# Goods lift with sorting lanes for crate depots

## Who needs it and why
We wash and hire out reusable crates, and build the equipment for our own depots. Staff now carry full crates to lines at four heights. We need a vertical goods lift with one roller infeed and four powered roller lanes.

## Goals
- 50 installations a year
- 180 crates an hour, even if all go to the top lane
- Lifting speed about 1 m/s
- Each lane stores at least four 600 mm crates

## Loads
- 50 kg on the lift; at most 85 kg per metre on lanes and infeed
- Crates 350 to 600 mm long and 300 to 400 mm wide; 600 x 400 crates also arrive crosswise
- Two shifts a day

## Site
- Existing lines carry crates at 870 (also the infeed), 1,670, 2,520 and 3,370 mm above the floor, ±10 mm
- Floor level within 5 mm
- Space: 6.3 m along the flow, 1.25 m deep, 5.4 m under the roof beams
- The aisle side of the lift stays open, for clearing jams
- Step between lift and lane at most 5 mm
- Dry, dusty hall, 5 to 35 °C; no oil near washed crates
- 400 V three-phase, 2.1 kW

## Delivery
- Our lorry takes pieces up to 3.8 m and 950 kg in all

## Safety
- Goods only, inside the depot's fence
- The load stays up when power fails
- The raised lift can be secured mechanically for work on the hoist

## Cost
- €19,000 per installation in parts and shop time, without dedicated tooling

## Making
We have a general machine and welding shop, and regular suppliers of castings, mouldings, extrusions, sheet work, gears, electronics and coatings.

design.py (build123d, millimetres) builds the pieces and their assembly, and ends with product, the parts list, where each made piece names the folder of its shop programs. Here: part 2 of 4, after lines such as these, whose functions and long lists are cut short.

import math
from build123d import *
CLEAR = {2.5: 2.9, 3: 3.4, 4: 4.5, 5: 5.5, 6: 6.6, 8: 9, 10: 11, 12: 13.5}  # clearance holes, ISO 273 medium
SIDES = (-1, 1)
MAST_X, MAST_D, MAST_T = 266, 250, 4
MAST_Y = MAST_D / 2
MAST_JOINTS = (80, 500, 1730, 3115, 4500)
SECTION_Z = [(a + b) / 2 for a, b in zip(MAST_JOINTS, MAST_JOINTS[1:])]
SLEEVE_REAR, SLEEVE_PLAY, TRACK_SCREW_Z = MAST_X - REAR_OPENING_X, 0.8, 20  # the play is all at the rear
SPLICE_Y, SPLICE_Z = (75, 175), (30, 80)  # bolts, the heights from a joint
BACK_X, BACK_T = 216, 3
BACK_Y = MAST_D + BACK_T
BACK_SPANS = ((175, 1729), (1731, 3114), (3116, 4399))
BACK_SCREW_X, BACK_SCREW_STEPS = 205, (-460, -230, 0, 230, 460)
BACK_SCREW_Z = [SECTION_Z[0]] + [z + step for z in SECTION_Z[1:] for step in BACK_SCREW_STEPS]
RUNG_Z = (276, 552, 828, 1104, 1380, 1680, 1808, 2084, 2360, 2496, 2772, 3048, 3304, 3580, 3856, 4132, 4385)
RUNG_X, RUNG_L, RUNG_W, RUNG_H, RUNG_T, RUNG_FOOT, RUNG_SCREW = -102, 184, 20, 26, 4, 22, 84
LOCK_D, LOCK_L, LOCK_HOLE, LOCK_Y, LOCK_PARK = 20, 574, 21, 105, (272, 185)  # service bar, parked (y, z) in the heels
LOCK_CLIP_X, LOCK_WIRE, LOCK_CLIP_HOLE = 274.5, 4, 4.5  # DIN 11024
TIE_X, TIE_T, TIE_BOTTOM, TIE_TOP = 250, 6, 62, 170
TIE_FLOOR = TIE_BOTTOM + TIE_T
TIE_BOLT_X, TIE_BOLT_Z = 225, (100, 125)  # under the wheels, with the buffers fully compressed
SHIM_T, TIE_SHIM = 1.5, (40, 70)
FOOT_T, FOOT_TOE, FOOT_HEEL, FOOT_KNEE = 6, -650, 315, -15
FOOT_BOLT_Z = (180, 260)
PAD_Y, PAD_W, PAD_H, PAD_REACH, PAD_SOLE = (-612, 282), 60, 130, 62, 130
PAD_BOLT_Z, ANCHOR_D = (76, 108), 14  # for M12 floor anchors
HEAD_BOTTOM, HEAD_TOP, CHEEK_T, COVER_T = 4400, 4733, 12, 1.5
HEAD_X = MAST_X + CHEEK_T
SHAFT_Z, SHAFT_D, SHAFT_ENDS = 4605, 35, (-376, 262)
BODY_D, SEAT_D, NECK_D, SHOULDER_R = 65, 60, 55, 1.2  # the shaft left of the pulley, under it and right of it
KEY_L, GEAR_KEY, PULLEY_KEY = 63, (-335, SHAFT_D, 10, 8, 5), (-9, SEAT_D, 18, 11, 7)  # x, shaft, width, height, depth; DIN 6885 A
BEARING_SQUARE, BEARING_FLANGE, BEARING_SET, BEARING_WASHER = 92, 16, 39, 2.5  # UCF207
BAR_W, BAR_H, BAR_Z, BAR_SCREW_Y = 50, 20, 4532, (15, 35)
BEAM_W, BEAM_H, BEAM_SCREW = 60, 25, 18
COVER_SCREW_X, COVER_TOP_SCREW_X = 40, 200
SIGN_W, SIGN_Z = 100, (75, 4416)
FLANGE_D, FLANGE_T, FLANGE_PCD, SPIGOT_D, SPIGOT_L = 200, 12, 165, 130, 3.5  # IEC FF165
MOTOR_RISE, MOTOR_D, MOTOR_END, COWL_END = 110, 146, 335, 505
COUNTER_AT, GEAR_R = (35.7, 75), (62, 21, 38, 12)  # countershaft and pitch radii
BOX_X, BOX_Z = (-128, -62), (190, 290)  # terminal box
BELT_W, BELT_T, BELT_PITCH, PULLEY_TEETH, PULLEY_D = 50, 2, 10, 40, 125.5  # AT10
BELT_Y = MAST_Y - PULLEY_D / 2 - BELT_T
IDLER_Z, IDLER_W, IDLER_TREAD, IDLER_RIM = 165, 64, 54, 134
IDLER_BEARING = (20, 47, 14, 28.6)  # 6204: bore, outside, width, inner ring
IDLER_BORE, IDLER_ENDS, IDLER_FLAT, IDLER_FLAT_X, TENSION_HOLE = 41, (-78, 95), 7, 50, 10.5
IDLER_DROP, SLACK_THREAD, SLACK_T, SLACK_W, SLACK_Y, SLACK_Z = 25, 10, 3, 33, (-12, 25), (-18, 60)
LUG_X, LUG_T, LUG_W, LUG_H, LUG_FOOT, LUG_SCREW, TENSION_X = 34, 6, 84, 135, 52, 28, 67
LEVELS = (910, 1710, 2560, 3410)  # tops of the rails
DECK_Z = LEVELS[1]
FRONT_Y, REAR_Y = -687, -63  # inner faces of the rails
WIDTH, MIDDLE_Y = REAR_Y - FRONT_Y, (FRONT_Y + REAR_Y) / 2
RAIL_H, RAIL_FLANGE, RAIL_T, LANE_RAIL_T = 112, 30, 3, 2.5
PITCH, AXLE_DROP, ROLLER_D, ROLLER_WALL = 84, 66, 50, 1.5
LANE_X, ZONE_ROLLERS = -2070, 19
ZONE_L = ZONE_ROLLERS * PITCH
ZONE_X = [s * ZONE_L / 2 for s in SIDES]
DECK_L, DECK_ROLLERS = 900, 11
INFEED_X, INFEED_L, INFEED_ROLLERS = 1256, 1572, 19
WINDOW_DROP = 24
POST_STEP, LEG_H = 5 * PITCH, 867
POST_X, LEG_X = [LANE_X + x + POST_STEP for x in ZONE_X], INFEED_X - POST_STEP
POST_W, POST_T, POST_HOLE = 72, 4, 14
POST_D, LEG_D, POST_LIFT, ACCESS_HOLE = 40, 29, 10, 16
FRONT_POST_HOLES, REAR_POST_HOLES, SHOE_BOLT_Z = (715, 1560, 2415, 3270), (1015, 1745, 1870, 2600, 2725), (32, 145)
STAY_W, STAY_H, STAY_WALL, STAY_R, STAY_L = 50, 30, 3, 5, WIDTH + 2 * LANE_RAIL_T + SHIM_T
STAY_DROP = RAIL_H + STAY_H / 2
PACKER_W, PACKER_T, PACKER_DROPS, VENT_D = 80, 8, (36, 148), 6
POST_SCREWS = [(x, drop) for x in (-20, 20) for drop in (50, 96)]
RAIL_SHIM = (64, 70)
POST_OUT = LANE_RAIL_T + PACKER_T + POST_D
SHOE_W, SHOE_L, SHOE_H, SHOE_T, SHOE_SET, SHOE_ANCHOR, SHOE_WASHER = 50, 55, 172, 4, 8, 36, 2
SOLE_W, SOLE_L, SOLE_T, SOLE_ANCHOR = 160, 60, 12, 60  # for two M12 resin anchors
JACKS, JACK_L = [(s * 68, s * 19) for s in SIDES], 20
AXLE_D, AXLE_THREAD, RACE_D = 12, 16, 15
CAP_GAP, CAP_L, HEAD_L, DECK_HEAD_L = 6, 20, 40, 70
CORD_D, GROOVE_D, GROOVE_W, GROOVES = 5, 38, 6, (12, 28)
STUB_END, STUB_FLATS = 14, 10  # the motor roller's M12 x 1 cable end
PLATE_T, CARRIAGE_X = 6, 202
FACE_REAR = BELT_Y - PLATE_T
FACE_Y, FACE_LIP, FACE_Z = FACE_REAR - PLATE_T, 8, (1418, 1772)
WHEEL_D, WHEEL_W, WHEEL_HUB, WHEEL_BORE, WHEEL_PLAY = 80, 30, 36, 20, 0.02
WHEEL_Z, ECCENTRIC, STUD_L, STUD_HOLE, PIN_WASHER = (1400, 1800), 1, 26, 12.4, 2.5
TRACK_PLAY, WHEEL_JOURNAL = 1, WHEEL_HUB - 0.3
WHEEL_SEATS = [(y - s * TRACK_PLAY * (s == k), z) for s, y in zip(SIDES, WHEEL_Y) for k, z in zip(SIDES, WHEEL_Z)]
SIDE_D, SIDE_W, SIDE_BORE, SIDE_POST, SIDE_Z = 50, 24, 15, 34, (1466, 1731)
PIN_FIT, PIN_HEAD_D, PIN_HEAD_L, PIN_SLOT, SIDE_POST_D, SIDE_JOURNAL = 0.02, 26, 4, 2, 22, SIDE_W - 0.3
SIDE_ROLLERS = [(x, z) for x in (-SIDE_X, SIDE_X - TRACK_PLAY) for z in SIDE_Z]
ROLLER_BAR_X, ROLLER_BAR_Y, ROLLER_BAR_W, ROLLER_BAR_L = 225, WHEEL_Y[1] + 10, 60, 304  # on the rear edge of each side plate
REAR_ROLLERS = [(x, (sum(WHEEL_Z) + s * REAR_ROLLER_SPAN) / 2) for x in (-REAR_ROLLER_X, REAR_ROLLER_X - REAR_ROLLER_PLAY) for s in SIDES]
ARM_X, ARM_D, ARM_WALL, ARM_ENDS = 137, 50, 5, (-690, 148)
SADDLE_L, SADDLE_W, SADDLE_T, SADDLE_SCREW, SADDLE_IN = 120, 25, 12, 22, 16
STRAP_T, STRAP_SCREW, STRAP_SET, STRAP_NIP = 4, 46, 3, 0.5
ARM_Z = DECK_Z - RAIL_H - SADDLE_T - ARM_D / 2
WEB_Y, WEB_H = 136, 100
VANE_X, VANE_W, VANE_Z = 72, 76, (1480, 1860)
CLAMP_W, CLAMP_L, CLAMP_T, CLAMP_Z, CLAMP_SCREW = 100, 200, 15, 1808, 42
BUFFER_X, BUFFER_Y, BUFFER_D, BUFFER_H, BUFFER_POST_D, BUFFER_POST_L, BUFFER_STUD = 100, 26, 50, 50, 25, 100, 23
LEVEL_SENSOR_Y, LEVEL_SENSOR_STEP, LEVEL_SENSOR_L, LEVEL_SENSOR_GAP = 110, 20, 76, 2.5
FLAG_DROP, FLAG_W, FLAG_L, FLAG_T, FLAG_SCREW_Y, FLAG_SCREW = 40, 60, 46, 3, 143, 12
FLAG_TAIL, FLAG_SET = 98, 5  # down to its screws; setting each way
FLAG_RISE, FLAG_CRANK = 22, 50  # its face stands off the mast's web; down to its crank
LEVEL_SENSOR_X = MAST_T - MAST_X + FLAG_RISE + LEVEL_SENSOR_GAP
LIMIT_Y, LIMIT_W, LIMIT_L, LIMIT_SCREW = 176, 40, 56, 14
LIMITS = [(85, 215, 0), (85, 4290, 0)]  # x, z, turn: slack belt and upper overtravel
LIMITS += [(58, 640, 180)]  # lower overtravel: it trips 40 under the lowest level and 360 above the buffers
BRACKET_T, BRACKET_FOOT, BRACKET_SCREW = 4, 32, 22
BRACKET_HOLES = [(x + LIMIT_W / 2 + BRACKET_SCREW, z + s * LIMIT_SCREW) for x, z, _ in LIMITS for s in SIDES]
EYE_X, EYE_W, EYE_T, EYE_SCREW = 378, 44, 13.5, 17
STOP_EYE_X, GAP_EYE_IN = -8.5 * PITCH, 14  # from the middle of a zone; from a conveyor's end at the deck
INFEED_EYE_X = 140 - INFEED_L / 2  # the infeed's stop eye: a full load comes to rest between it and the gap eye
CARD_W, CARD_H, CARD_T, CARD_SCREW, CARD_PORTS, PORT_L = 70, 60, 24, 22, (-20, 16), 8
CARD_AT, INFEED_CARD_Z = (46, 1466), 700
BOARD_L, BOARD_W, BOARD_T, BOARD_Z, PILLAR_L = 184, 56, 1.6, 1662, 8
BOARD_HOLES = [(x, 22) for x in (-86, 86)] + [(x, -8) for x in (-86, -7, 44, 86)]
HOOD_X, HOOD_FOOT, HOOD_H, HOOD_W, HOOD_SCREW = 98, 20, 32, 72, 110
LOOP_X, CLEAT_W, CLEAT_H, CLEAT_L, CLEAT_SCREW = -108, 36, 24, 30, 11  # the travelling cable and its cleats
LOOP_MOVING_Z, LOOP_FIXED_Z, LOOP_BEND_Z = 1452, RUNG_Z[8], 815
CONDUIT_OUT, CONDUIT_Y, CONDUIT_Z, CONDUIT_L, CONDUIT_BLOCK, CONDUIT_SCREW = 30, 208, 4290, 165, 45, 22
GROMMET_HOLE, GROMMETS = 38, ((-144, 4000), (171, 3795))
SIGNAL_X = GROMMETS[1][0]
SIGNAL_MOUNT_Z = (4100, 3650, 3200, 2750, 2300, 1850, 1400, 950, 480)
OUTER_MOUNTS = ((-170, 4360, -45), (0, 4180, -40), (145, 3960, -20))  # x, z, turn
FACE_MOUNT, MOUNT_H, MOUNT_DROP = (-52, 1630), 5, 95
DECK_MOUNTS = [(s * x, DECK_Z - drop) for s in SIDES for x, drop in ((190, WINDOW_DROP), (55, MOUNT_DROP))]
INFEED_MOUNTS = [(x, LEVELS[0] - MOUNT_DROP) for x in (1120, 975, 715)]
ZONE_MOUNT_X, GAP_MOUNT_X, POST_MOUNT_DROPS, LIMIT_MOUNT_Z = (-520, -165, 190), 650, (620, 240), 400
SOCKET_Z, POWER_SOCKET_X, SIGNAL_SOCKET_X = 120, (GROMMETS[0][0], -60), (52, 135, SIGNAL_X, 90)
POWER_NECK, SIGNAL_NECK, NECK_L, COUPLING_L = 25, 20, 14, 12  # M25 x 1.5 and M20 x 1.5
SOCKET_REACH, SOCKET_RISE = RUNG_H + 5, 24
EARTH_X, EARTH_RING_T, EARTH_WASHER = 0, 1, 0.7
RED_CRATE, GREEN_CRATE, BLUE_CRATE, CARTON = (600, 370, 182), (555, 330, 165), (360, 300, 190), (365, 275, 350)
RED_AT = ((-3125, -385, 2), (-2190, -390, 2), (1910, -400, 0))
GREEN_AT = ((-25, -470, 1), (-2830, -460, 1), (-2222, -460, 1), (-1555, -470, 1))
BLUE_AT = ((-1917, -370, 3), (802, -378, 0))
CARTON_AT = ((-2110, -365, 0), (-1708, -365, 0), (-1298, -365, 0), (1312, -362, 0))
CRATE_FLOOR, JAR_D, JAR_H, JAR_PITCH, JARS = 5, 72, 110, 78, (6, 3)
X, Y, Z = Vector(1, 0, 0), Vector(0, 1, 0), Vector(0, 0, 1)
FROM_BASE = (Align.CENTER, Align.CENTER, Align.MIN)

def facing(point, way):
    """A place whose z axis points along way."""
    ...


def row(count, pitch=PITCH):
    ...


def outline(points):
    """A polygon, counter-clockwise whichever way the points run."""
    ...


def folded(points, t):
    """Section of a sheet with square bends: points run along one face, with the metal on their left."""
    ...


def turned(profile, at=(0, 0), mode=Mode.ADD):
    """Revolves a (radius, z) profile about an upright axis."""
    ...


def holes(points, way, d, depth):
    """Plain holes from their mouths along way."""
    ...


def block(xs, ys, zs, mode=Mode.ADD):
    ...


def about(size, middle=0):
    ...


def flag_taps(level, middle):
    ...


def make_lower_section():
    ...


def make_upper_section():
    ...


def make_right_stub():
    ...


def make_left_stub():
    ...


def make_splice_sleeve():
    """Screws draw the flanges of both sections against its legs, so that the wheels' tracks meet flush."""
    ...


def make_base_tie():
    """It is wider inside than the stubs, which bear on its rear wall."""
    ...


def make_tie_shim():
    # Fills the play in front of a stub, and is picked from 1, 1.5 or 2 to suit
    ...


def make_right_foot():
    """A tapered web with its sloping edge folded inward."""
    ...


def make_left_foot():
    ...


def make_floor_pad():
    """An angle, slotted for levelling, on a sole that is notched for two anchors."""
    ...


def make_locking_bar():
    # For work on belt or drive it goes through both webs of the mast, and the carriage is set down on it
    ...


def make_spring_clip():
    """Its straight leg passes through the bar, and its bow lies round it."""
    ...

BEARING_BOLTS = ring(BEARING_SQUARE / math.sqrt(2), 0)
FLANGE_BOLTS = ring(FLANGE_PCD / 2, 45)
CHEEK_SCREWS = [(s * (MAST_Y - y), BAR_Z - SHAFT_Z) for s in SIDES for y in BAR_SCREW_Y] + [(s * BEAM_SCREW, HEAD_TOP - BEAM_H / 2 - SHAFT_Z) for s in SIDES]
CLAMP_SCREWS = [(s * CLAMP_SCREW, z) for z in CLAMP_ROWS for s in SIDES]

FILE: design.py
def make_arm_strap():
    """Draws an arm up against its saddle; its slots let it follow the welded arm sideways."""
    r, top = ARM_D / 2, ARM_D / 2 - STRAP_NIP
    with BuildPart() as part:
        with BuildSketch(Plane.XZ):
            with Locations((0, top - STRAP_T / 2)):
                Rectangle(SADDLE_L, STRAP_T)
            for radius, mode in ((r + STRAP_T, Mode.ADD), (r, Mode.SUBTRACT)):
                with Locations((0, r)):
                    SlotCenterToCenter(2 * r, 2 * radius, rotation=90, mode=mode)
            with Locations((0, top + ARM_D)):
                Rectangle(SADDLE_L, 2 * ARM_D, mode=Mode.SUBTRACT)
        extrude(amount=SADDLE_W / 2, both=True)
        with BuildSketch(Plane.XY.offset(top)):
            with GridLocations(2 * STRAP_SCREW, 1, 2, 1):
                SlotCenterToCenter(2 * STRAP_SET, CLEAR[8])
        extrude(amount=-STRAP_T, mode=Mode.SUBTRACT)
    return part.part


# ---------------------------------------------------------------- conveyors

def rail_blank(length, t, side):
    """An angle, about the middle of its upper inner edge; side is -1 in front and 1 at the rear."""
    points = [(-side * RAIL_FLANGE, -RAIL_H), (side * t, -RAIL_H), (side * t, 0)]
    extrude(Plane.YZ * folded(points[::side], t), length / 2, both=True)


def rail_holes(xs, drop, d):
    holes([(x, -RAIL_T, -drop) for x in xs], Y, d, 2 * RAIL_T)


def rail(length, t, rollers, side, eyes=(), gap_eyes=()):
    """A rear rail locks the motor roller's axle by its flats, those at the deck's gap stand upright."""
    rail_blank(length, t, side)
    rail_holes([x for x in row(rollers) if x or side < 0], AXLE_DROP, CLEAR[8])
    if side < 0:
        return
    with BuildSketch() as sketch:
        with Locations((0, -AXLE_DROP)):
            Circle(STUD_HOLE / 2)
            with Locations(*[(s * (STUB_FLATS + 0.3), 0) for s in SIDES]):
                Rectangle(STUB_FLATS + 0.3, 20, mode=Mode.SUBTRACT)
        with Locations(*[Pos(x, -WINDOW_DROP) for x in eyes], *[Pos(x, -WINDOW_DROP) * Rot(0, 0, 90) for x in gap_eyes]):
            SlotOverall(20, 10)
    extrude(Plane.XZ * sketch.sketch, RAIL_T, both=True, mode=Mode.SUBTRACT)
    for s in SIDES:
        rail_holes([x + s * EYE_SCREW for x in eyes], WINDOW_DROP, 2.5)
        rail_holes(gap_eyes, WINDOW_DROP + s * EYE_SCREW, 2.5)


def lane_rail(side):
    """One zone long; two are butt-welded into a lane's side."""
    with BuildPart() as part:
        rail(ZONE_L, LANE_RAIL_T, ZONE_ROLLERS, side, [STOP_EYE_X], [ZONE_L / 2 - GAP_EYE_IN])
        for x, drop in POST_SCREWS:
            rail_holes([POST_STEP + x], drop, CLEAR[8])
        if side < 0:
            with BuildSketch(Plane.XZ):
                with Locations((0, -WINDOW_DROP)):
                    SlotOverall(32, 10)
            extrude(amount=LANE_RAIL_T, both=True, mode=Mode.SUBTRACT)
    return part.part


def make_front_lane_rail():
    return lane_rail(-1)


def make_rear_lane_rail():
    return lane_rail(1)


def short_rail(length, rollers, side, eyes=(), saddles=(), gap_eyes=()):
    with BuildPart() as part:
        rail(length, RAIL_T, rollers, side, eyes, gap_eyes)
        holes([(x + s * SADDLE_SCREW, -side * SADDLE_IN, -RAIL_H) for x in saddles for s in SIDES], Z, CLEAR[8], RAIL_T)
    return part.part


def make_front_deck_rail():
    return short_rail(DECK_L, DECK_ROLLERS, -1, saddles=(-ARM_X, ARM_X))


def make_rear_deck_rail():
    return short_rail(DECK_L, DECK_ROLLERS, 1, (-EYE_X, EYE_X), (-ARM_X, ARM_X))


def make_front_infeed_rail():
    return short_rail(INFEED_L, INFEED_ROLLERS, -1)


def make_rear_infeed_rail():
    return short_rail(INFEED_L, INFEED_ROLLERS, 1, [INFEED_EYE_X], gap_eyes=[GAP_EYE_IN - INFEED_L / 2])


def post_channel(depth):
    """About the middle of its web's outer face; the flanges point to the rails."""
    half = POST_W / 2
    return folded([(-half, depth), (-half, 0), (half, 0), (half, depth)], POST_T)


def post(spare_holes):
    with BuildPart() as part:
        extrude(Pos(0, 0, POST_LIFT) * post_channel(POST_D), LEVELS[-1] - POST_LIFT)
        holes([(0, 0, z - AXLE_DROP) for z in LEVELS], Y, ACCESS_HOLE, POST_T)  # let the axle screws behind it through
        holes([(0, 0, z) for z in spare_holes], Y, POST_HOLE, POST_T)
        holes([(0, 0, z) for z in SHOE_BOLT_Z], Y, CLEAR[10], POST_T)
    return part.part


def make_front_post():
    return post(FRONT_POST_HOLES)


def make_rear_post():
    return post(REAR_POST_HOLES)


def make_infeed_leg():
    with BuildPart() as part:
        extrude(Pos(0, 0, SOLE_T) * post_channel(LEG_D), LEG_H - SOLE_T)
        holes([(s * CARD_SCREW, 0, INFEED_CARD_Z) for s in SIDES], Y, 3, POST_T)
        holes([(0, 0, LEVELS[0] - AXLE_DROP)], Y, ACCESS_HOLE, POST_T)  # lets the axle screw behind it through
    return part.part


def make_leg_sole():
    """Its jacking screws level the infeed, which is then grouted; mast and rack are set to its height."""
    with BuildPart() as part:
        with BuildSketch():
            RectangleRounded(SOLE_W, SOLE_L, 5)
        extrude(amount=SOLE_T)
        holes([(s * SOLE_ANCHOR, 0, 0) for s in SIDES], Z, ANCHOR_D, SOLE_T)
        holes([(*p, 0) for p in JACKS], Z, 8, SOLE_T)
    return part.part


def make_post_shoe():
    """Its slots set the post's height."""
    with BuildPart() as part:
        extrude(Plane.YZ * folded([(0, SHOE_H), (0, 0), (SHOE_L, 0)], SHOE_T), SHOE_W / 2, both=True)
        with BuildSketch(Plane.XZ):
            with Locations(*[(0, z) for z in SHOE_BOLT_Z]):
                SlotCenterToCenter(2 * SHOE_SET, CLEAR[10], rotation=90)
        extrude(amount=-SHOE_T, mode=Mode.SUBTRACT)
        holes([(0, SHOE_ANCHOR, 0)], Z, ANCHOR_D, SHOE_T)
    return part.part


def make_packer():
    """Welded across a post's flanges and onto a stay's end; a rail is screwed to it from inside. About the rail's top."""
    face = -PACKER_T / 2
    with BuildPart() as part:
        block(about(PACKER_W), about(PACKER_T), [-drop for drop in PACKER_DROPS])
        holes([(x, face, -drop) for x, drop in POST_SCREWS], Y, 8, PACKER_T)
        holes([(0, face, -AXLE_DROP)], Y, ACCESS_HOLE, PACKER_T)
        holes([(0, face, -STAY_DROP)], Y, VENT_D, PACKER_T)
    return part.part


def make_rail_shim():
    # Fills the play between a front rail and its packer, and is picked from 0.5 to 2 so that the rollers just drop in
    with BuildPart() as part:
        with BuildSketch(Plane.XZ):
            with Locations((0, -sum(drop for _, drop in POST_SCREWS) / len(POST_SCREWS))):
                RectangleRounded(*RAIL_SHIM, 3)
        extrude(amount=SHIM_T)
        holes([(x, 0, -drop) for x, drop in POST_SCREWS], -Y, CLEAR[8], SHIM_T)
        holes([(0, 0, -AXLE_DROP)], -Y, ACCESS_HOLE, SHIM_T)
    return part.part


def make_lane_stay():
    with BuildPart() as part:
        with BuildSketch(Plane.XZ):
            RectangleRounded(STAY_W, STAY_H, STAY_R)
            RectangleRounded(STAY_W - 2 * STAY_WALL, STAY_H - 2 * STAY_WALL, STAY_R - STAY_WALL, mode=Mode.SUBTRACT)
        extrude(amount=STAY_L / 2, both=True)
    return part.part


def make_roller_tube():
    """A deck roller's tube, with its front bearing."""
    r, bore, race, end = ROLLER_D / 2, ROLLER_D / 2 - ROLLER_WALL, RACE_D / 2 + 0.05, WIDTH - CAP_GAP - DECK_HEAD_L
    with BuildPart() as part:
        turned([(race, CAP_GAP), (r, CAP_GAP), (r, end), (bore, end), (bore, CAP_GAP + CAP_L), (race, CAP_GAP + CAP_L)])
    return part.part


def make_roller_axle():
    """The axle of a bought roller, with the bearings' inner rings. Screwed to both rails, it ties them."""
    end = [(0, 0), (AXLE_D / 2, 0), (AXLE_D / 2, 0.5), (RACE_D / 2, 0.5), (RACE_D / 2, CAP_GAP + CAP_L), (AXLE_D / 2, CAP_GAP + CAP_L)]
    with BuildPart() as part:
        turned(end + [(radius, WIDTH - z) for radius, z in end[::-1]])
        holes([(0, 0, 0)], Z, 8, AXLE_THREAD)
        holes([(0, 0, WIDTH)], -Z, 8, AXLE_THREAD)
    return part.part


def belt_grooves(zs):
    with BuildSketch(Plane.XZ) as sketch:
        with Locations(*[(GROOVE_D / 2 + 10, z) for z in zs]):
            SlotOverall(20, GROOVE_W)
    return sketch.sketch


def make_roller_head():
    """A deck roller's grooved head, with its rear bearing."""
    r, bore, race, z1 = ROLLER_D / 2, ROLLER_D / 2 - ROLLER_WALL, RACE_D / 2 + 0.05, WIDTH - CAP_GAP
    z0 = z1 - DECK_HEAD_L
    with BuildPart() as part:
        turned([(race, z0 - CAP_L), (bore, z0 - CAP_L), (bore, z0), (r, z0), (r, z1), (race, z1)])
        revolve(belt_grooves([z1 - z for z in GROOVES]), Axis.Z, mode=Mode.SUBTRACT)
    return part.part


def make_round_belt():
    radius = (GROOVE_D + CORD_D) / 2
    with BuildPart() as part:
        with BuildSketch(mode=Mode.PRIVATE) as path:
            SlotCenterToCenter(PITCH, 2 * radius)
        with BuildSketch(Plane.YZ.offset(PITCH / 2)):
            with Locations((radius, 0)):
                Circle(CORD_D / 2)
        sweep(path=path.sketch.wire())
    return part.part


def make_roller_shell():
    """The turning part of a bought roller, with or without a motor."""
    r, bore, race, z0, z1 = ROLLER_D / 2, ROLLER_D / 2 - ROLLER_WALL, RACE_D / 2 + 0.05, CAP_GAP, WIDTH - CAP_GAP
    with BuildPart() as part:
        turned([(race, z0), (r, z0), (r, z1), (race, z1), (race, z1 - HEAD_L), (bore, z1 - HEAD_L), (bore, z0 + CAP_L), (race, z0 + CAP_L)])
        revolve(belt_grooves([z1 - z for z in GROOVES]), Axis.Z, mode=Mode.SUBTRACT)
    return part.part


def make_roller_motor():
    # The motor roller's fixed part: axle, three-stage planetary gear and brushless motor
    z0, z1 = CAP_GAP + CAP_L + 0.1, WIDTH - CAP_GAP - HEAD_L - 0.1
    with BuildPart() as part:
        turned([(0, 0), (7.5, 0), (7.5, z0), (10, z0), (10, z0 + 5), (5, z0 + 5), (5, z1 - 255), (20, z1 - 255), (20, z1 - 170), (22, z1 - 170), (22, z1),
                (7.5, z1), (7.5, WIDTH), (6, WIDTH), (6, WIDTH + STUB_END), (0, WIDTH + STUB_END)])
        holes([(0, 0, 0)], Z, 8, AXLE_THREAD)
        for s in SIDES:
            block((s * STUB_FLATS / 2, s * 10), about(20), (WIDTH, WIDTH + STUB_END), Mode.SUBTRACT)
    return part.part


# ---------------------------------------------------------------- sensors, electrics and cable ways

def make_level_flag():
    """Its slotted tail sets the height at which the deck stops. It is cranked, which keeps the mast's web out of the sensors' range."""
    screw_y, edge, top, end = FLAG_SCREW_Y - MAST_Y, FLAG_W / 2, FLAG_L / 2, -FLAG_TAIL - 26
    inner, back = 2 * screw_y - edge, FLAG_RISE - FLAG_T
    with BuildPart() as part:
        extrude(Plane.XZ * folded([(back, top), (back, -FLAG_CRANK), (0, -FLAG_CRANK), (0, end)], FLAG_T), edge, both=True)
        with BuildSketch(Plane.YZ) as sketch:
            add(outline([(-edge, top), (-edge, -top), (inner, -top), (inner, end), (edge, end), (edge, top)]))
            fillet(sketch.vertices(), 3)
            with Locations(*[(screw_y, s * FLAG_SCREW - FLAG_TAIL) for s in SIDES]):
                SlotCenterToCenter(2 * FLAG_SET, CLEAR[4], rotation=90, mode=Mode.SUBTRACT)
        extrude(amount=FLAG_RISE, mode=Mode.INTERSECT)
    return part.part


def make_level_sensor():
    with BuildPart() as part:
        turned([(0, 0), (6, 0), (6, LEVEL_SENSOR_L - 8), (4, LEVEL_SENSOR_L), (0, LEVEL_SENSOR_L)])
    return part.part


def make_limit_bracket():
    reach = LIMIT_Y - MAST_D
    with BuildPart() as part:
        extrude(folded([(BRACKET_FOOT, 0), (0, 0), (0, reach - 12)], BRACKET_T), LIMIT_L / 2, both=True)
        holes([(BRACKET_SCREW, 0, s * LIMIT_SCREW) for s in SIDES], -Y, 4, BRACKET_T)
        holes([(0, reach, s * LIMIT_SCREW) for s in SIDES], X, 4, BRACKET_T)
    return part.part


def make_limit_sensor():
    with BuildPart() as part:
        Box(LIMIT_W, LIMIT_W, LIMIT_L)
        chamfer(part.edges(), 2)
        turned([(0, LIMIT_L / 2), (6, LIMIT_L / 2), (6, LIMIT_L / 2 + 12), (0, LIMIT_L / 2 + 12)])
        holes([(-LIMIT_W / 2, 0, s * LIMIT_SCREW) for s in SIDES], X, CLEAR[4], LIMIT_W)
    return part.part


def make_photo_eye():
    with BuildPart() as part:
        with BuildSketch():
            RectangleRounded(EYE_W, 20, 2)
        extrude(amount=EYE_T)
        with BuildSketch():
            SlotOverall(18, 8)
        extrude(amount=-1)
        with Locations(facing((EYE_W / 2, 0, EYE_T / 2), X)):
            Cylinder(4, PORT_L, align=FROM_BASE)
        holes([(s * EYE_SCREW, 0, 0) for s in SIDES], Z, CLEAR[2.5], EYE_T)
    return part.part


def make_drive_card():
    with BuildPart() as part:
        with BuildSketch():
            RectangleRounded(CARD_W, CARD_H, 3)
        extrude(amount=CARD_T)
        with Locations(*[facing((x, CARD_H / 2, CARD_T / 2), Y) for x in CARD_PORTS]):
            Cylinder(4, PORT_L, align=FROM_BASE)
        holes([(s * CARD_SCREW, 0, 0) for s in SIDES], Z, CLEAR[3], CARD_T)
    return part.part


def make_terminal_board():
    with BuildPart() as part:
        Box(BOARD_L, BOARD_W, BOARD_T, align=FROM_BASE)
        holes([(*p, 0) for p in BOARD_HOLES], Z, 3.2, BOARD_T)
    return part.part


def make_board_pillar():
    with BuildPart() as part:
        with BuildSketch():
            RegularPolygon(2.75, 6, major_radius=False)
        extrude(amount=PILLAR_L)
        turned([(0, -6), (1.5, -6), (1.5, 0), (0, 0)])
        holes([(0, 0, PILLAR_L)], -Z, 3, 6)
    return part.part


def make_board_hood():
    end, top = HOOD_X + HOOD_FOOT, COVER_T - HOOD_H
    with BuildPart() as part:
        extrude(folded([(end, 0), (HOOD_X, 0), (HOOD_X, top), (-HOOD_X, top), (-HOOD_X, 0), (-end, 0)], COVER_T), HOOD_W / 2, both=True)
        holes([(s * HOOD_SCREW, 0, 0) for s in SIDES], -Y, CLEAR[4], COVER_T)
    return part.part


def make_cable_cleat():
    """Grips the travelling cable at one end of its hanging loop."""
    with BuildPart() as part:
        Box(CLEAT_W, CLEAT_L, 3, align=FROM_BASE)
        Box(13, CLEAT_L, CLEAT_H - 4, align=FROM_BASE)
        holes([(0, -CLEAT_L / 2, CLEAT_H / 2)], Y, 8, CLEAT_L)
        holes([(s * CLEAT_SCREW, 0, 0) for s in SIDES], Z, CLEAR[4], 3)
    return part.part


def make_conduit():
    """Corrugated conduit in its wall holder, about the holder's lower edge on the mast."""
    axis = -CONDUIT_OUT
    ribs = [(r, z + step) for z in range(CONDUIT_BLOCK, CONDUIT_L, 20) for r, step in ((14, 0), (14, 6), (17, 9), (17, 17))]
    with BuildPart() as part:
        block((-CONDUIT_BLOCK, 0), about(60), (0, CONDUIT_BLOCK))
        fillet(part.edges().filter_by(Axis.X), 5)
        turned([(0, CONDUIT_BLOCK), *ribs, (14, CONDUIT_L), (0, CONDUIT_L)], at=(axis, 0))
        holes([(axis, 0, 0)], Z, 10.2, CONDUIT_BLOCK)
        holes([(axis, 0, CONDUIT_BLOCK)], Z, 23, CONDUIT_L)
        holes([(0, s * CONDUIT_SCREW, CONDUIT_BLOCK / 2) for s in SIDES], -X, CLEAR[4], CONDUIT_BLOCK)
    return part.part


def make_grommet():
    r = GROMMET_HOLE / 2
    with BuildPart() as part:
        turned([(r - 4, -3), (r + 5, -3), (r + 5, 0), (r, 0), (r, BACK_T), (r + 1.2, BACK_T), (r - 1, BACK_T + 4), (r - 4, BACK_T + 4)])
    return part.part


def make_tie_mount():
    with BuildPart() as part:
        Box(19, 19, 1.5, align=FROM_BASE)
        Box(8, 10, MOUNT_H, align=FROM_BASE)
        block(about(8), about(5), (1.5, 3.5), Mode.SUBTRACT)
    return part.part


def panel_socket(body, neck, mouth):
    """An angled feed-through, with an M23 x 1 or M12 x 1 coupling thread at both ends; z = 0 is the wall's inner face."""
    r, end = mouth / 2, NECK_L + COUPLING_L
    with BuildPart() as part:
        block(about(body), about(body), (-SOCKET_REACH - body / 2, 0))
        chamfer(part.edges().filter_by(Axis.Z), 3)
        turned([(0, 0), (neck / 2, 0), (neck / 2, NECK_L), (r, NECK_L), (r, end), (r - 1.5, end), (r - 1.5, NECK_L), (0, NECK_L)])
        with Locations(facing((0, 0, -SOCKET_REACH), -Y)):
            Cylinder(mouth / 2, SOCKET_RISE, align=FROM_BASE)
    return part.part


def make_power_socket():
    return panel_socket(32, POWER_NECK, 23)


def make_signal_socket():
    return panel_socket(25, SIGNAL_NECK, 12)


# ---------------------------------------------------------------- loads

def crate(size, shoulder, dip, panels, windows):
    """A stacking crate: long sides lowered by dip between the shoulders, with ribs round sunk panels; windows are (count, pitch, width, height, z)."""
    length, width, height = size
    with BuildPart() as part:
        with BuildSketch():
            RectangleRounded(length, width, 12)
        extrude(amount=height)
        with BuildSketch(Plane.XY.offset(CRATE_FLOOR)):
            RectangleRounded(length - 14, width - 14, 6)
        extrude(amount=height, mode=Mode.SUBTRACT)
        top = length / 2 - shoulder
        with BuildSketch(Plane.XZ):
            add(outline([(-top, height), (dip - top, height - dip), (top - dip, height - dip), (top, height)]))
            for count, pitch, w, h, z in windows:
                with Locations(*[(x, z) for x in row(count, pitch)]):
                    Rectangle(w, h)
        extrude(amount=width, both=True, mode=Mode.SUBTRACT)
        step, side = (length - 30) / panels, height - dip
        with Locations(*[(x, s * width / 2, side / 2) for x in row(panels, step) for s in SIDES]):
            Box(step - 6, 7, side - 20, mode=Mode.SUBTRACT)
        with BuildSketch(Plane.YZ):
            with Locations((0, height - 36)):
                SlotOverall(130, 34)
            with Locations((0, height - 80), (0, height - 112)):
                Rectangle(width - 130, 16)
        extrude(amount=length, both=True, mode=Mode.SUBTRACT)
    return part.part


def make_red_crate():
    return crate(RED_CRATE, 105, 28, 1, [(6, 63, 52, 70, 78)])


def make_green_crate():
    return crate(GREEN_CRATE, 45, 24, 1, [])


def make_blue_crate():
    return crate(BLUE_CRATE, 25, 45, 4, [(1, 0, 260, 22, 122), (1, 0, 260, 22, 88)])


def make_jar_pack():
    with BuildPart() as part:
        Box(JARS[0] * JAR_PITCH, JARS[1] * JAR_PITCH, 20, align=FROM_BASE)
        with GridLocations(JAR_PITCH, JAR_PITCH, *JARS):
            Cylinder(JAR_D / 2, JAR_H - 14, align=FROM_BASE)
            Cylinder(JAR_D / 2 - 9, JAR_H, align=FROM_BASE)
    return part.part


def make_carton():
    with BuildPart() as part:
        Box(*CARTON, align=FROM_BASE)
        chamfer(part.edges(), 2)
        block(about(CARTON[0]), about(3), about(4, CARTON[2]), Mode.SUBTRACT)  # the flaps meet here
    return part.part


# ---------------------------------------------------------------- standard parts

HEX_SIZES = {8: (13, 5.3, 6.8), 10: (16, 6.4, 8.4), 12: (18, 7.5, 10.8), 20: (24, 0, 5), 25: (30, 0, 5)}  # across flats, head, nut


def hexagon(flats, z):
    with BuildSketch(Plane.XY.offset(z)) as sketch:
        RegularPolygon(flats / 2, 6, major_radius=False)
    return sketch.sketch


def make_button_screw(d, length):
    head, height, key = {4: (7.6, 2.2, 2.5), 5: (9.5, 2.75, 3), 6: (10.5, 3.3, 4), 8: (14, 4.4, 5), 10: (17.5, 5.5, 6)}[d]
    with BuildPart() as part:
        turned([(0, -length), (d / 2, -length), (d / 2, 0), (head / 2, 0), (head * 0.46, height * 0.4), (head * 0.22, height), (0, height)])
        extrude(hexagon(key, height), -height * 0.6, mode=Mode.SUBTRACT)
    return part.part


def make_cap_screw(d, length):
    head, key = {2.5: (4.5, 2), 3: (5.5, 2.5), 4: (7, 3), 5: (8.5, 4), 6: (10, 5), 8: (13, 6), 10: (16, 8), 12: (18, 10)}[d]
    with BuildPart() as part:
        turned([(0, -length), (d / 2, -length), (d / 2, 0), (head / 2, 0), (head / 2, d), (0, d)])
        extrude(hexagon(key, d), -d * 0.55, mode=Mode.SUBTRACT)
    return part.part


def make_hex_bolt(d, length):
    flats, height, _ = HEX_SIZES[d]
    with BuildPart() as part:
        extrude(hexagon(flats, 0), height)
        turned([(0, -length), (d / 2, -length), (d / 2, 0), (0, 0)])
    return part.part


def make_set_screw(d, length):
    with BuildPart() as part:
        turned([(0, -length), (d / 2 - 0.6, -length), (d / 2, 0.6 - length), (d / 2, 0), (0, 0)])
        extrude(hexagon(d / 2, 0), -d / 2, mode=Mode.SUBTRACT)
    return part.part


def make_nut(d, height=None, collar=0):
    flats, height = HEX_SIZES[d][0], height or HEX_SIZES[d][2]
    with BuildPart() as part:
        extrude(hexagon(flats, 0), height)
        if collar:
            turned([(0, height), (flats * 0.47, height), (flats * 0.4, height + collar), (0, height + collar)])
        holes([(0, 0, 0)], Z, d, height + collar)
    return part.part


def make_washer(bore, outside, thickness):
    with BuildPart() as part:
        turned([(bore / 2, 0), (outside / 2, 0), (outside / 2, thickness), (bore / 2, thickness)])
    return part.part


def make_inner_ring(bore, outside, width, land):
    return make_washer(bore, land, width)


def make_outer_ring(bore, outside, width, land):
    return make_washer(land + 0.1, outside, width)


# ---------------------------------------------------------------- where each copy stands

def mast_side(s, z):
    return Pos(s * MAST_X, 0, z) * Rot(0, 0 if s > 0 else 180, 0)


def on_shaft(x, way):
    return facing((x, MAST_Y, SHAFT_Z), way)


def on_rollers(places):
    return [Pos(x, y, LEVELS[level] - AXLE_DROP + ROLLER_D / 2) for x, y, level in places]


GEARMOTOR = Plane((-HEAD_X, MAST_Y, SHAFT_Z), x_dir=-Y, z_dir=-X).location
MOTOR = GEARMOTOR * Pos(0, MOTOR_RISE, 0)
SPLICE_BOLTS = [(s, y, joint + k * z) for joint in MAST_JOINTS[1:4] for s in SIDES for y in SPLICE_Y for z in SPLICE_Z for k in SIDES]
HEAD_BOLTS = [(s, y, MAST_JOINTS[-1] - z) for s in SIDES for y in SPLICE_Y for z in SPLICE_Z]
TIE_BOLTS = [(s * TIE_BOLT_X, k, z) for k in SIDES for s in SIDES for z in TIE_BOLT_Z]
FOOT_BOLTS = [(s, y, z) for s in SIDES for y in SPLICE_Y for z in FOOT_BOLT_Z]
WHEELS = [(s, y, z) for s in SIDES for y, z in WHEEL_SEATS]
SHORT_BEDS = {"deck": (0, DECK_Z - AXLE_DROP, DECK_ROLLERS), "infeed": (INFEED_X, LEVELS[0] - AXLE_DROP, INFEED_ROLLERS)}
ZONES = {f"lane {k} {end}": (LANE_X + x, z - AXLE_DROP, ZONE_ROLLERS) for k, z in enumerate(LEVELS, 1) for end, x in zip(("far", "near"), ZONE_X)}
POWERED = SHORT_BEDS | ZONES  # each has a motor roller in its middle
IDLERS = [(middle + x, z, LANE_RAIL_T if name in ZONES else RAIL_T) for name, (middle, z, count) in POWERED.items() for x in row(count) if x]
DECK_AXLES, LANE_AXLES = IDLERS[:DECK_ROLLERS - 1], IDLERS[DECK_ROLLERS - 1:]
MOTOR_ROLLERS = [(middle, z, LANE_RAIL_T if name in ZONES else RAIL_T) for name, (middle, z, _) in POWERED.items()]
STATIONS = [(x, z) for x in POST_X for z in LEVELS]
# x, level, rail, turn: the deck's two, the infeed's stop and gap eyes, a stop eye at each zone's end, and a gap eye at each lane's mouth
EYES = [(-EYE_X, DECK_Z, RAIL_T, 0), (EYE_X, DECK_Z, RAIL_T, 180), (INFEED_X + INFEED_EYE_X, LEVELS[0], RAIL_T, 0), (INFEED_X - INFEED_L / 2 + GAP_EYE_IN, LEVELS[0], RAIL_T, 90),
        *[(x + STOP_EYE_X, z + AXLE_DROP, LANE_RAIL_T, 0) for x, z, _ in ZONES.values()], *[(LANE_X + ZONE_X[1] + ZONE_L / 2 - GAP_EYE_IN, z, LANE_RAIL_T, 90) for z in LEVELS]]
LANE_MOUNTS = [(x + step, z) for z in LEVELS for x in ZONE_X for step in ZONE_MOUNT_X] + [(ZONE_X[1] + GAP_MOUNT_X, z) for z in LEVELS]
LEVEL_SENSOR_Z = [DECK_Z - FLAG_DROP + s * LEVEL_SENSOR_STEP for s in SIDES]
BUFFER_SEATS = [(s * BUFFER_X, z, way) for z, way in ((TIE_FLOOR, Z), (BAR_Z - BAR_H / 2, -Z)) for s in SIDES]


def key_seat(key):
    x, d, _, _, depth = key
    return Pos(x, MAST_Y, SHAFT_Z + d / 2 - depth)


def beside(s, out):
    """The y that lies so far outside the front (-1) or rear (1) rail's inner face."""
    return MIDDLE_Y + s * (WIDTH / 2 + out)


AT = {
    "Base tie": [Pos(0, MAST_Y, TIE_BOTTOM)],
    "Left stub": [Pos(-MAST_X, 0, MAST_JOINTS[0])],
    "Right stub": [Pos(MAST_X, 0, MAST_JOINTS[0])],
    "Tie shim": [facing((s * TIE_BOLT_X, 0, sum(TIE_BOLT_Z) / 2), -Y) for s in SIDES],
    "Tie bolt": [facing((x, MAST_Y + k * (MAST_Y + TIE_T) - SHIM_T * (k < 0), z), k * Y) for x, k, z in TIE_BOLTS],
    "Tie nut": [facing((x, MAST_Y + k * (MAST_Y - MAST_T), z), -k * Y) for x, k, z in TIE_BOLTS],
    "Left foot": [Pos(-MAST_X, 0, 0)],
    "Right foot": [Pos(MAST_X, 0, 0)],
    "Foot bolt": [facing((s * (MAST_X + FOOT_T), y, z), s * X) for s, y, z in FOOT_BOLTS],
    "Foot nut": [facing((s * (MAST_X - MAST_T), y, z), -s * X) for s, y, z in FOOT_BOLTS],
    "Floor pad": [Pos(s * (MAST_X + 2 * FOOT_T), y, 0) * Rot(0, 0, 180 if s > 0 else 0) for s in SIDES for y in PAD_Y],
    "Pad bolt": [facing((s * (MAST_X + 2 * FOOT_T), y, z), s * X) for s in SIDES for y in PAD_Y for z in PAD_BOLT_Z],
    "Pad nut": [facing((s * MAST_X, y, z), -s * X) for s in SIDES for y in PAD_Y for z in PAD_BOLT_Z],

    "Locking bar": [Pos(0, *LOCK_PARK)],
    "Spring clip": [Pos(s * LOCK_CLIP_X, *LOCK_PARK) * Rot(0, 0, 90) for s in SIDES],
    "Lower section": [mast_side(s, SECTION_Z[1]) for s in SIDES],
    "Upper section": [mast_side(s, z) for z in SECTION_Z[2:] for s in SIDES],
    "Splice sleeve": [mast_side(s, z) for z in MAST_JOINTS[1:4] for s in SIDES],
    "Splice bolt": [facing((s * (MAST_X + MAST_T), y, z), s * X) for s, y, z in SPLICE_BOLTS],
    "Splice nut": [facing((s * (MAST_X - MAST_T), y, z), -s * X) for s, y, z in SPLICE_BOLTS],
    "Track screw": [facing((s * BACK_SCREW_X, y, z), way) for joint in MAST_JOINTS[1:4] for s in SIDES
                    for y, way in ((-MAST_T, -Y), (MAST_D + MAST_T + SLEEVE_PLAY, Y)) for z in about(2 * TRACK_SCREW_Z, joint)],
    "Lower back panel": [Pos(0, MAST_D, BACK_SPANS[0][0])],
    "Middle back panel": [Pos(0, MAST_D, BACK_SPANS[1][0])],
    "Upper back panel": [Pos(0, MAST_D, BACK_SPANS[2][0])],
    "Panel screw": [facing((s * BACK_SCREW_X, BACK_Y, z), Y) for z in BACK_SCREW_Z for s in SIDES],
    "Rung": [Pos(RUNG_X, MAST_D, z) for z in RUNG_Z],
    "Rung screw": [facing((RUNG_X + s * RUNG_SCREW, BACK_Y, z), Y) for z in RUNG_Z for s in SIDES],
    "Buffer post": [facing((x, BUFFER_Y, z), way) for x, z, way in BUFFER_SEATS],
    "Buffer": [facing((x, BUFFER_Y, z + way.Z * BUFFER_POST_L), way) for x, z, way in BUFFER_SEATS],
    "Lower post screw": [facing((s * BUFFER_X, BUFFER_Y, TIE_BOTTOM), -Z) for s in SIDES],
    "Upper post screw": [facing((s * BUFFER_X, BUFFER_Y, BAR_Z + BAR_H / 2), Z) for s in SIDES],
    "Warning sign": [facing((0, -t, z), -Y) for t, z in zip((TIE_T + SHIM_T, COVER_T), SIGN_Z)],
    "Idler lug": [Pos(s * LUG_X, MAST_Y, TIE_FLOOR) * Rot(0, 0, 0 if s > 0 else 180) for s in SIDES],
    "Lug screw": [Pos(s * TENSION_X, y, TIE_FLOOR + LUG_T) for s in SIDES for y in about(2 * LUG_SCREW, MAST_Y)],
    "Idler axle": [Pos(0, MAST_Y, IDLER_Z)],
    "Idler pulley": [facing((0, MAST_Y, IDLER_Z), X)],
    "Idler inner ring": [facing((0, MAST_Y, IDLER_Z), s * X) for s in SIDES],
    "Circlip": [facing((IDLER_BEARING[2], MAST_Y, IDLER_Z), X)],
    "Idler spacer": [facing((s * IDLER_BEARING[2], MAST_Y, IDLER_Z), s * X) for s in SIDES],
    "Slack flag": [Pos(IDLER_ENDS[1], MAST_Y, IDLER_Z)],
    "Slack flag screw": [facing((IDLER_ENDS[1] + SLACK_T, MAST_Y, IDLER_Z), X)],
    "Tension screw": [Pos(s * TENSION_X, MAST_Y, IDLER_Z + IDLER_FLAT) for s in SIDES],
    "Tension nut": [facing((s * TENSION_X, MAST_Y, TIE_BOTTOM), -Z) for s in SIDES],
    "Hoist belt": [Pos(0, MAST_Y, (SHAFT_Z + IDLER_Z) / 2)],

    "Drive cheek": [Pos(CHEEK_T / 2 - HEAD_X, MAST_Y, SHAFT_Z)],
    "Plain cheek": [Pos(HEAD_X - CHEEK_T / 2, MAST_Y, SHAFT_Z)],
    "Head bolt": [facing((s * HEAD_X, y, z), s * X) for s, y, z in HEAD_BOLTS],
    "Head nut": [facing((s * (MAST_X - MAST_T), y, z), -s * X) for s, y, z in HEAD_BOLTS],
    "Cross bar": [Pos(0, BAR_W / 2, BAR_Z), Pos(0, MAST_D - BAR_W / 2, BAR_Z) * Rot(0, 0, 180)],
    "Head beam": [Pos(0, MAST_Y, HEAD_TOP - BEAM_H / 2)],
    "Cheek screw": [facing((s * HEAD_X, MAST_Y + y, SHAFT_Z + z), s * X) for s in SIDES for y, z in CHEEK_SCREWS],
    "Head cover": [Pos(0, MAST_Y, HEAD_TOP) * Rot(0, 0, turn) for turn in (0, 180)],
    "Cover screw": [facing((s * COVER_SCREW_X, MAST_Y + k * (MAST_Y + COVER_T), BAR_Z), k * Y) for k in SIDES for s in SIDES]
                   + [Pos(s * COVER_TOP_SCREW_X, MAST_Y + k * BEAM_SCREW, HEAD_TOP + COVER_T) for k in SIDES for s in SIDES],
    "Lifting eye": [Pos(0, MAST_Y, HEAD_TOP)],
    "Drive shaft": [Pos(0, MAST_Y, SHAFT_Z)],
    "Key": [key_seat(GEAR_KEY)],
    "Pulley key": [key_seat(PULLEY_KEY)],
    "Toothed pulley": [on_shaft(0, X)],
    "Bearing housing": [on_shaft(MAST_X, -X)],
    "Bearing washer": [on_shaft(MAST_X, -X) * Pos(*p, BEARING_FLANGE) for p in BEARING_BOLTS],
    "Shaft set screw": [facing((x, MAST_Y + k * (d / 2 + 10), SHAFT_Z), k * Y) for x, d, k in ((-BEARING_SET, SEAT_D, 1), (MAST_X - BEARING_SET, SHAFT_D, -1))],
    "Gear case": [GEARMOTOR],
    "Output wheel": [GEARMOTOR],
    "Countershaft": [GEARMOTOR * Pos(*COUNTER_AT)],
    "Motor stator": [MOTOR],
    "Motor rotor": [MOTOR],
    "Motor brake": [MOTOR * Pos(0, 0, MOTOR_END)],
    "Motor encoder": [MOTOR * Pos(0, 0, COWL_END - 2)],
    "Fan cowl": [MOTOR * Pos(0, 0, MOTOR_END)],
    "Flange screw": [GEARMOTOR * facing((*p, -CHEEK_T), -Z) for p in FLANGE_BOLTS],
    "Flange nut": [GEARMOTOR * Pos(*p, FLANGE_T) for p in FLANGE_BOLTS],

    "Carriage face": [Pos(0, FACE_Y, ARM_Z)],
    "Carriage side": [Pos(s * (CARRIAGE_X + PLATE_T / 2), 0, ARM_Z) for s in SIDES],
    "Roller bar": [Pos(x, ROLLER_BAR_Y, sum(WHEEL_Z) / 2 + ECCENTRIC) * Rot(0, 0 if x > 0 else 180, 0) for x, _ in REAR_ROLLERS[::2]],
    "Carriage web": [Pos(0, WEB_Y, ARM_Z)],
    "Limit vane": [Pos(VANE_X, WEB_Y + PLATE_T, ARM_Z)],
    "Belt hanger": [facing((0, BELT_Y + BELT_T, CLAMP_Z), Y)],
    "Belt clamp": [facing((0, BELT_Y + BELT_T, CLAMP_Z), -Y)],
    "Clamp screw": [facing((x, FACE_REAR, CLAMP_Z + z), -Y) for x, z in CLAMP_SCREWS[2:]],
    "Long clamp screw": [facing((x, FACE_Y, CLAMP_Z + z), -Y) for x, z in CLAMP_SCREWS[:2]],
    "Clamp nut": [facing((x, BELT_Y + BELT_T + CLAMP_T, CLAMP_Z + z), Y) for x, z in CLAMP_SCREWS],
    "Arm": [facing((s * ARM_X, ARM_ENDS[0], ARM_Z), Y) for s in SIDES],
    "Guide wheel": [Plane((s * (CARRIAGE_X + PLATE_T), y, z), x_dir=Z, z_dir=s * X).location for s, y, z in WHEELS],
    "Side pin": [Plane((x, FACE_Y, z), x_dir=Z, z_dir=-Y).location for x, z in SIDE_ROLLERS],
    "Rear pin": [Plane((x, ROLLER_BAR_Y - SIDE_W + SIDE_JOURNAL, z), x_dir=Z, z_dir=-Y).location for x, z in REAR_ROLLERS],
    "Pin washer": [facing((s * CARRIAGE_X, y, z + ECCENTRIC), -s * X) for s, y, z in WHEELS] + [facing((x, FACE_REAR, z + ECCENTRIC), Y) for x, z in SIDE_ROLLERS]
                  + [facing((x, ROLLER_BAR_Y + PLATE_T, z + ECCENTRIC), Y) for x, z in REAR_ROLLERS],
    "Side roller": [facing((x, FACE_Y - SIDE_POST, z), -Y) for x, z in SIDE_ROLLERS] + [facing((x, ROLLER_BAR_Y, z), -Y) for x, z in REAR_ROLLERS],
    "Side washer": [facing((x, FACE_Y - SIDE_POST - SIDE_W, z), -Y) for x, z in SIDE_ROLLERS],
    "Side screw": [facing((x, FACE_Y - SIDE_POST - SIDE_W - 2, z), -Y) for x, z in SIDE_ROLLERS],
    "Saddle": [Pos(s * ARM_X, beside(k, -SADDLE_IN), DECK_Z - RAIL_H - SADDLE_T / 2) for k in SIDES for s in SIDES],
    "Arm strap": [Pos(s * ARM_X, beside(k, -SADDLE_IN), ARM_Z) for k in SIDES for s in SIDES],
    "Saddle screw": [Pos(s * ARM_X + x, beside(k, -SADDLE_IN), DECK_Z - RAIL_H + RAIL_T) for k in SIDES for s in SIDES for x in about(2 * SADDLE_SCREW)],
    "Front deck rail": [Pos(0, FRONT_Y, DECK_Z)],
    "Rear deck rail": [Pos(0, REAR_Y, DECK_Z)],

    "Roller axle": [facing((x, FRONT_Y, z), Y) for x, z, _ in DECK_AXLES],
    "Front axle screw": [facing((x, FRONT_Y - t, z), -Y) for x, z, t in IDLERS + MOTOR_ROLLERS],
    "Rear axle screw": [facing((x, REAR_Y + t, z), Y) for x, z, t in IDLERS],
    "Motor roller": [facing((x, FRONT_Y, z), Y) for x, z, _ in MOTOR_ROLLERS],
    "Motor roller nut": [facing((x, REAR_Y + t, z), Y) for x, z, t in MOTOR_ROLLERS],
    "Round belt": [facing((middle + x, REAR_Y - CAP_GAP - GROOVES[k % 2], z), Y) for middle, z, count in POWERED.values() for k, x in enumerate(row(count - 1))],
    "Front infeed rail": [Pos(INFEED_X, FRONT_Y, LEVELS[0])],
    "Rear infeed rail": [Pos(INFEED_X, REAR_Y, LEVELS[0])],
    "Infeed leg": [Pos(LEG_X, beside(s, RAIL_T + LEG_D), 0) * Rot(0, 0, 180 if s > 0 else 0) for s in SIDES],
    "Leg sole": [Pos(LEG_X, beside(s, RAIL_T + LEG_D / 2), 0) for s in SIDES],

    "Front lane rail": [Pos(LANE_X + x, FRONT_Y, z) for z in LEVELS for x in ZONE_X],
    "Rear lane rail": [Pos(LANE_X + x, REAR_Y, z) for z in LEVELS for x in ZONE_X],
    "Lane roller": [facing((x, FRONT_Y, z), Y) for x, z, _ in LANE_AXLES],
    "Front post": [Pos(x, beside(-1, POST_OUT + SHIM_T), 0) for x in POST_X],
    "Rear post": [Pos(x, beside(1, POST_OUT), 0) * Rot(0, 0, 180) for x in POST_X],
    "Lane stay": [Pos(x, MIDDLE_Y - SHIM_T / 2, z - STAY_DROP) for x, z in STATIONS],
    "Packer": [Pos(x, beside(s, LANE_RAIL_T + PACKER_T / 2 + SHIM_T * (s < 0)), z) for s in SIDES for x, z in STATIONS],
    "Rail shim": [Pos(x, beside(-1, LANE_RAIL_T), z) for x, z in STATIONS],
    "Post screw": [facing((x + step, beside(s, 0), z - drop), -s * Y) for s in SIDES for x, z in STATIONS for step, drop in POST_SCREWS],
    "Post shoe": [Pos(x, beside(s, POST_OUT) + (POST_T - SHIM_T) * (s < 0), 0) for x in POST_X for s in SIDES],

    "Level flag": [Pos(MAST_T - MAST_X, MAST_Y, z - FLAG_DROP) for z in LEVELS],
    "Flag screw": [facing((MAST_T + FLAG_T - MAST_X, y, z), X) for level in LEVELS for y, z in flag_taps(level, 0)],
    "Level sensor": [facing((LEVEL_SENSOR_X, LEVEL_SENSOR_Y, z), X) for z in LEVEL_SENSOR_Z],
    "Sensor nut": [facing((-CARRIAGE_X - PLATE_T * (s < 0), LEVEL_SENSOR_Y, z), s * X) for s in SIDES for z in LEVEL_SENSOR_Z],
    "Limit bracket": [Pos(x + LIMIT_W / 2, MAST_D, z) for x, z, _ in LIMITS],
    "Bracket screw": [facing((x, BACK_Y, z), Y) for x, z in BRACKET_HOLES],
    "Limit sensor": [Pos(x, LIMIT_Y, z) * Rot(0, turn, 0) for x, z, turn in LIMITS],
    "Limit screw": [facing((x - LIMIT_W / 2, LIMIT_Y, z + s * LIMIT_SCREW), -X) for x, z, _ in LIMITS for s in SIDES],
    "Photo eye": [facing((x, REAR_Y + t, z - WINDOW_DROP), Y) * Rot(0, 0, turn) for x, z, t, turn in EYES],
    "Drive card": [facing((CARD_AT[0], FACE_Y, CARD_AT[1]), -Y), facing((LEG_X, beside(1, RAIL_T + LEG_D), INFEED_CARD_Z), Y) * Rot(0, 0, 180)],
    "Board pillar": [facing((x, FACE_Y, BOARD_Z + z), -Y) for x, z in BOARD_HOLES],
    "Terminal board": [facing((0, FACE_Y - PILLAR_L, BOARD_Z), -Y)],
    "Board screw": [facing((x, FACE_Y - PILLAR_L - BOARD_T, BOARD_Z + z), -Y) for x, z in BOARD_HOLES],
    "Board hood": [Pos(0, FACE_Y, BOARD_Z)],
    "Hood screw": [facing((s * HOOD_SCREW, FACE_Y - COVER_T, BOARD_Z), -Y) for s in SIDES],
    "Cable cleat": [facing((LOOP_X, FACE_REAR, LOOP_MOVING_Z), Y), facing((LOOP_X, MAST_D - RUNG_H, LOOP_FIXED_Z), -Y)],
    "Conduit": [Pos(-MAST_X, CONDUIT_Y, CONDUIT_Z)],
    "Conduit screw": [facing((-MAST_X - CONDUIT_BLOCK, y, CONDUIT_Z + CONDUIT_BLOCK / 2), -X) for y in about(2 * CONDUIT_SCREW, CONDUIT_Y)],
    "Grommet": [facing((x, MAST_D, z), Y) for x, z in GROMMETS],
    "Tie mount": [facing((SIGNAL_X, MAST_D, z), -Y) for z in SIGNAL_MOUNT_Z] + [facing((x, BACK_Y, z), Y) * Rot(0, 0, turn) for x, z, turn in OUTER_MOUNTS]
                 + [MOTOR * facing((BOX_X[0], 0, sum(BOX_Z) / 2), -X), facing((FACE_MOUNT[0], FACE_REAR, FACE_MOUNT[1]), Y), facing((LEG_X, beside(1, RAIL_T + LEG_D), LEG_H / 2), Y),
                    facing((SIGNAL_SOCKET_X[3], MAST_D, LIMIT_MOUNT_Z), -Y)],
    "Rail tie mount": [facing((x, REAR_Y + RAIL_T, z), Y) * Rot(0, 0, 90) for x, z in DECK_MOUNTS + INFEED_MOUNTS],
    "Lane tie mount": [facing((x, beside(1, POST_OUT), z - drop), Y) for x in POST_X for z in LEVELS for drop in POST_MOUNT_DROPS]
                      + [facing((LANE_X + x, REAR_Y + LANE_RAIL_T, z - MOUNT_DROP), Y) * Rot(0, 0, 90) for x, z in LANE_MOUNTS],
    "Earth washer": [facing((EARTH_X, MAST_D + TIE_T + EARTH_RING_T, SOCKET_Z), Y)],
    "Earth screw": [facing((EARTH_X, MAST_D + TIE_T + EARTH_RING_T + EARTH_WASHER, SOCKET_Z), Y)],
    "Power socket": [facing((x, MAST_D, SOCKET_Z), Y) for x in POWER_SOCKET_X],
    "Signal socket": [facing((x, MAST_D, SOCKET_Z), Y) for x in SIGNAL_SOCKET_X],
    "Power socket nut": [facing((x, MAST_D + TIE_T, SOCKET_Z), Y) for x in POWER_SOCKET_X],
    "Socket nut": [facing((x, MAST_D + TIE_T, SOCKET_Z), Y) for x in SIGNAL_SOCKET_X],

    "Red crate": on_rollers(RED_AT),
    "Green crate": on_rollers(GREEN_AT),
    "Blue crate": on_rollers(BLUE_AT),
    "Carton": on_rollers(CARTON_AT),
}
AT |= {name: AT[mate] for name, mate in {
    "Idler outer ring": "Idler inner ring", "Bearing insert": "Bearing housing", "Arm plug": "Arm",
    "Guide wheel core": "Guide wheel", "Side roller core": "Side roller", "Roller tube": "Roller axle", "Roller head": "Roller axle",
    "Roller motor": "Motor roller", "Lane axle": "Lane roller"}.items()}
AT |= {
    "Bearing screw": [p * Pos(0, 0, BEARING_WASHER) for p in AT["Bearing washer"]],
    "Wheel pin": [p * Pos(0, 0, WHEEL_HUB - WHEEL_JOURNAL) for p in AT["Guide wheel"]],
    "Pin nut": [p * Pos(0, 0, PIN_WASHER) for p in AT["Pin washer"]],
    "Strap screw": [p * facing((s * STRAP_SCREW, 0, ARM_D / 2 - STRAP_NIP - STRAP_T), -Z) for p in AT["Arm strap"] for s in SIDES],
    "Shoe bolt": [p * facing((0, -POST_T, z), -Y) for p in AT["Post shoe"] for z in SHOE_BOLT_Z],
    "Shoe washer": [p * facing((0, SHOE_T, z), Y) for p in AT["Post shoe"] for z in SHOE_BOLT_Z],
    "Shoe nut": [p * facing((0, SHOE_T + SHOE_WASHER, z), Y) for p in AT["Post shoe"] for z in SHOE_BOLT_Z],
    "Jacking screw": [p * Pos(*at, JACK_L) for p in AT["Leg sole"] for at in JACKS],
    "Eye screw": [p * Pos(s * EYE_SCREW, 0, EYE_T) for p in AT["Photo eye"] for s in SIDES],
    "Card screw": [p * Pos(s * CARD_SCREW, 0, CARD_T) for p in AT["Drive card"] for s in SIDES],
    "Cleat screw": [p * Pos(s * CLEAT_SCREW, 0, 3) for p in AT["Cable cleat"] for s in SIDES],
    "Jar pack": [p * Pos(0, 0, CRATE_FLOOR) for p in AT["Green crate"]],
}


def placed(name, piece):
    return [place * piece for place in AT[name]]


def names(name, *numbers):
    """Names of a piece's copies: all of them, or those numbered."""
    return [f"{name}-{k}" for k in numbers or range(1, len(AT[name]) + 1)]


def place_of(copy):
    name, _, number = copy.rpartition("-")
    return AT[name][int(number) - 1]


def every(*pieces):
    return [copy for name in pieces for copy in names(name)]


def put(copies, way=None, travel=60):
    step = {"put": [copies] if isinstance(copies, str) else copies}
    return step if way is None else step | {"from": list(way), "travel": travel}


def axial(name, *numbers, travel=60):
    """Steps that bring screws, nuts and the like in along their own axes."""
    ways = {}
    for copy in names(name, *numbers):
        way = Plane(place_of(copy)).z_dir
        ways.setdefault(tuple(round(v) for v in way), []).append(copy)
    return [put(copies, way, travel) for way, copies in ways.items()]


def led(name, path, *numbers):
    """Steps that bring copies into a narrow place; path gives the moves outward from a copy's position."""
    return [put(copy) | {"path": path(place_of(copy).position)} for copy in names(name, *numbers)]


def hinge(name, on, place, axis):
    return {"name": name, "type": "hinge", "on": on, "moves": name, "at": list(place.position), "axis": list(axis)}


def made(name, material, finish, **more):
    return {name: {"folder": name.lower().replace(" ", "_"), "material": material, "finish": finish, **more}}


def bought(name, what, finish=None, grams=None, **more):
    return {name: {"bought": what} | ({"finish": finish} if finish else {}) | ({"grams": grams} if grams else {}) | more}


def thread(male, d, pitch, start, end):
    start, end = ([0, 0, p] if isinstance(p, (int, float)) else p for p in (start, end))
    return {"male": male, "d": d, "pitch": pitch, "from": start, "to": end}


if __name__ == "__main__":
    assembly = Compound(children=[
        *placed("Base tie", make_base_tie()),  # Base tie
        *placed("Left stub", make_left_stub()),  # Left stub
        *placed("Right stub", make_right_stub()),  # Right stub
        *placed("Tie shim", make_tie_shim()),  # Tie shim
        *placed("Tie bolt", make_button_screw(10, 25)),  # Tie bolt
        *placed("Tie nut", make_nut(10, collar=3)),  # Tie nut
        *placed("Left foot", make_left_foot()),  # Left foot
        *placed("Right foot", make_right_foot()),  # Right foot
        *placed("Foot bolt", make_hex_bolt(12, 25)),  # Foot bolt
        *placed("Foot nut", make_nut(12, collar=3.6)),  # Foot nut
        *placed("Floor pad", make_floor_pad()),  # Floor pad
        *placed("Pad bolt", make_hex_bolt(10, 25)),  # Pad bolt
        *placed("Pad nut", make_nut(10, collar=3)),  # Pad nut
        *placed("Locking bar", make_locking_bar()),  # Locking bar
        *placed("Spring clip", make_spring_clip()),  # Spring clip
        *placed("Lower section", make_lower_section()),  # Lower section
        *placed("Upper section", make_upper_section()),  # Upper section
        *placed("Splice sleeve", make_splice_sleeve()),  # Splice sleeve
        *placed("Splice bolt", make_button_screw(10, 20)),  # Splice bolt
        *placed("Splice nut", make_nut(10, collar=3)),  # Splice nut
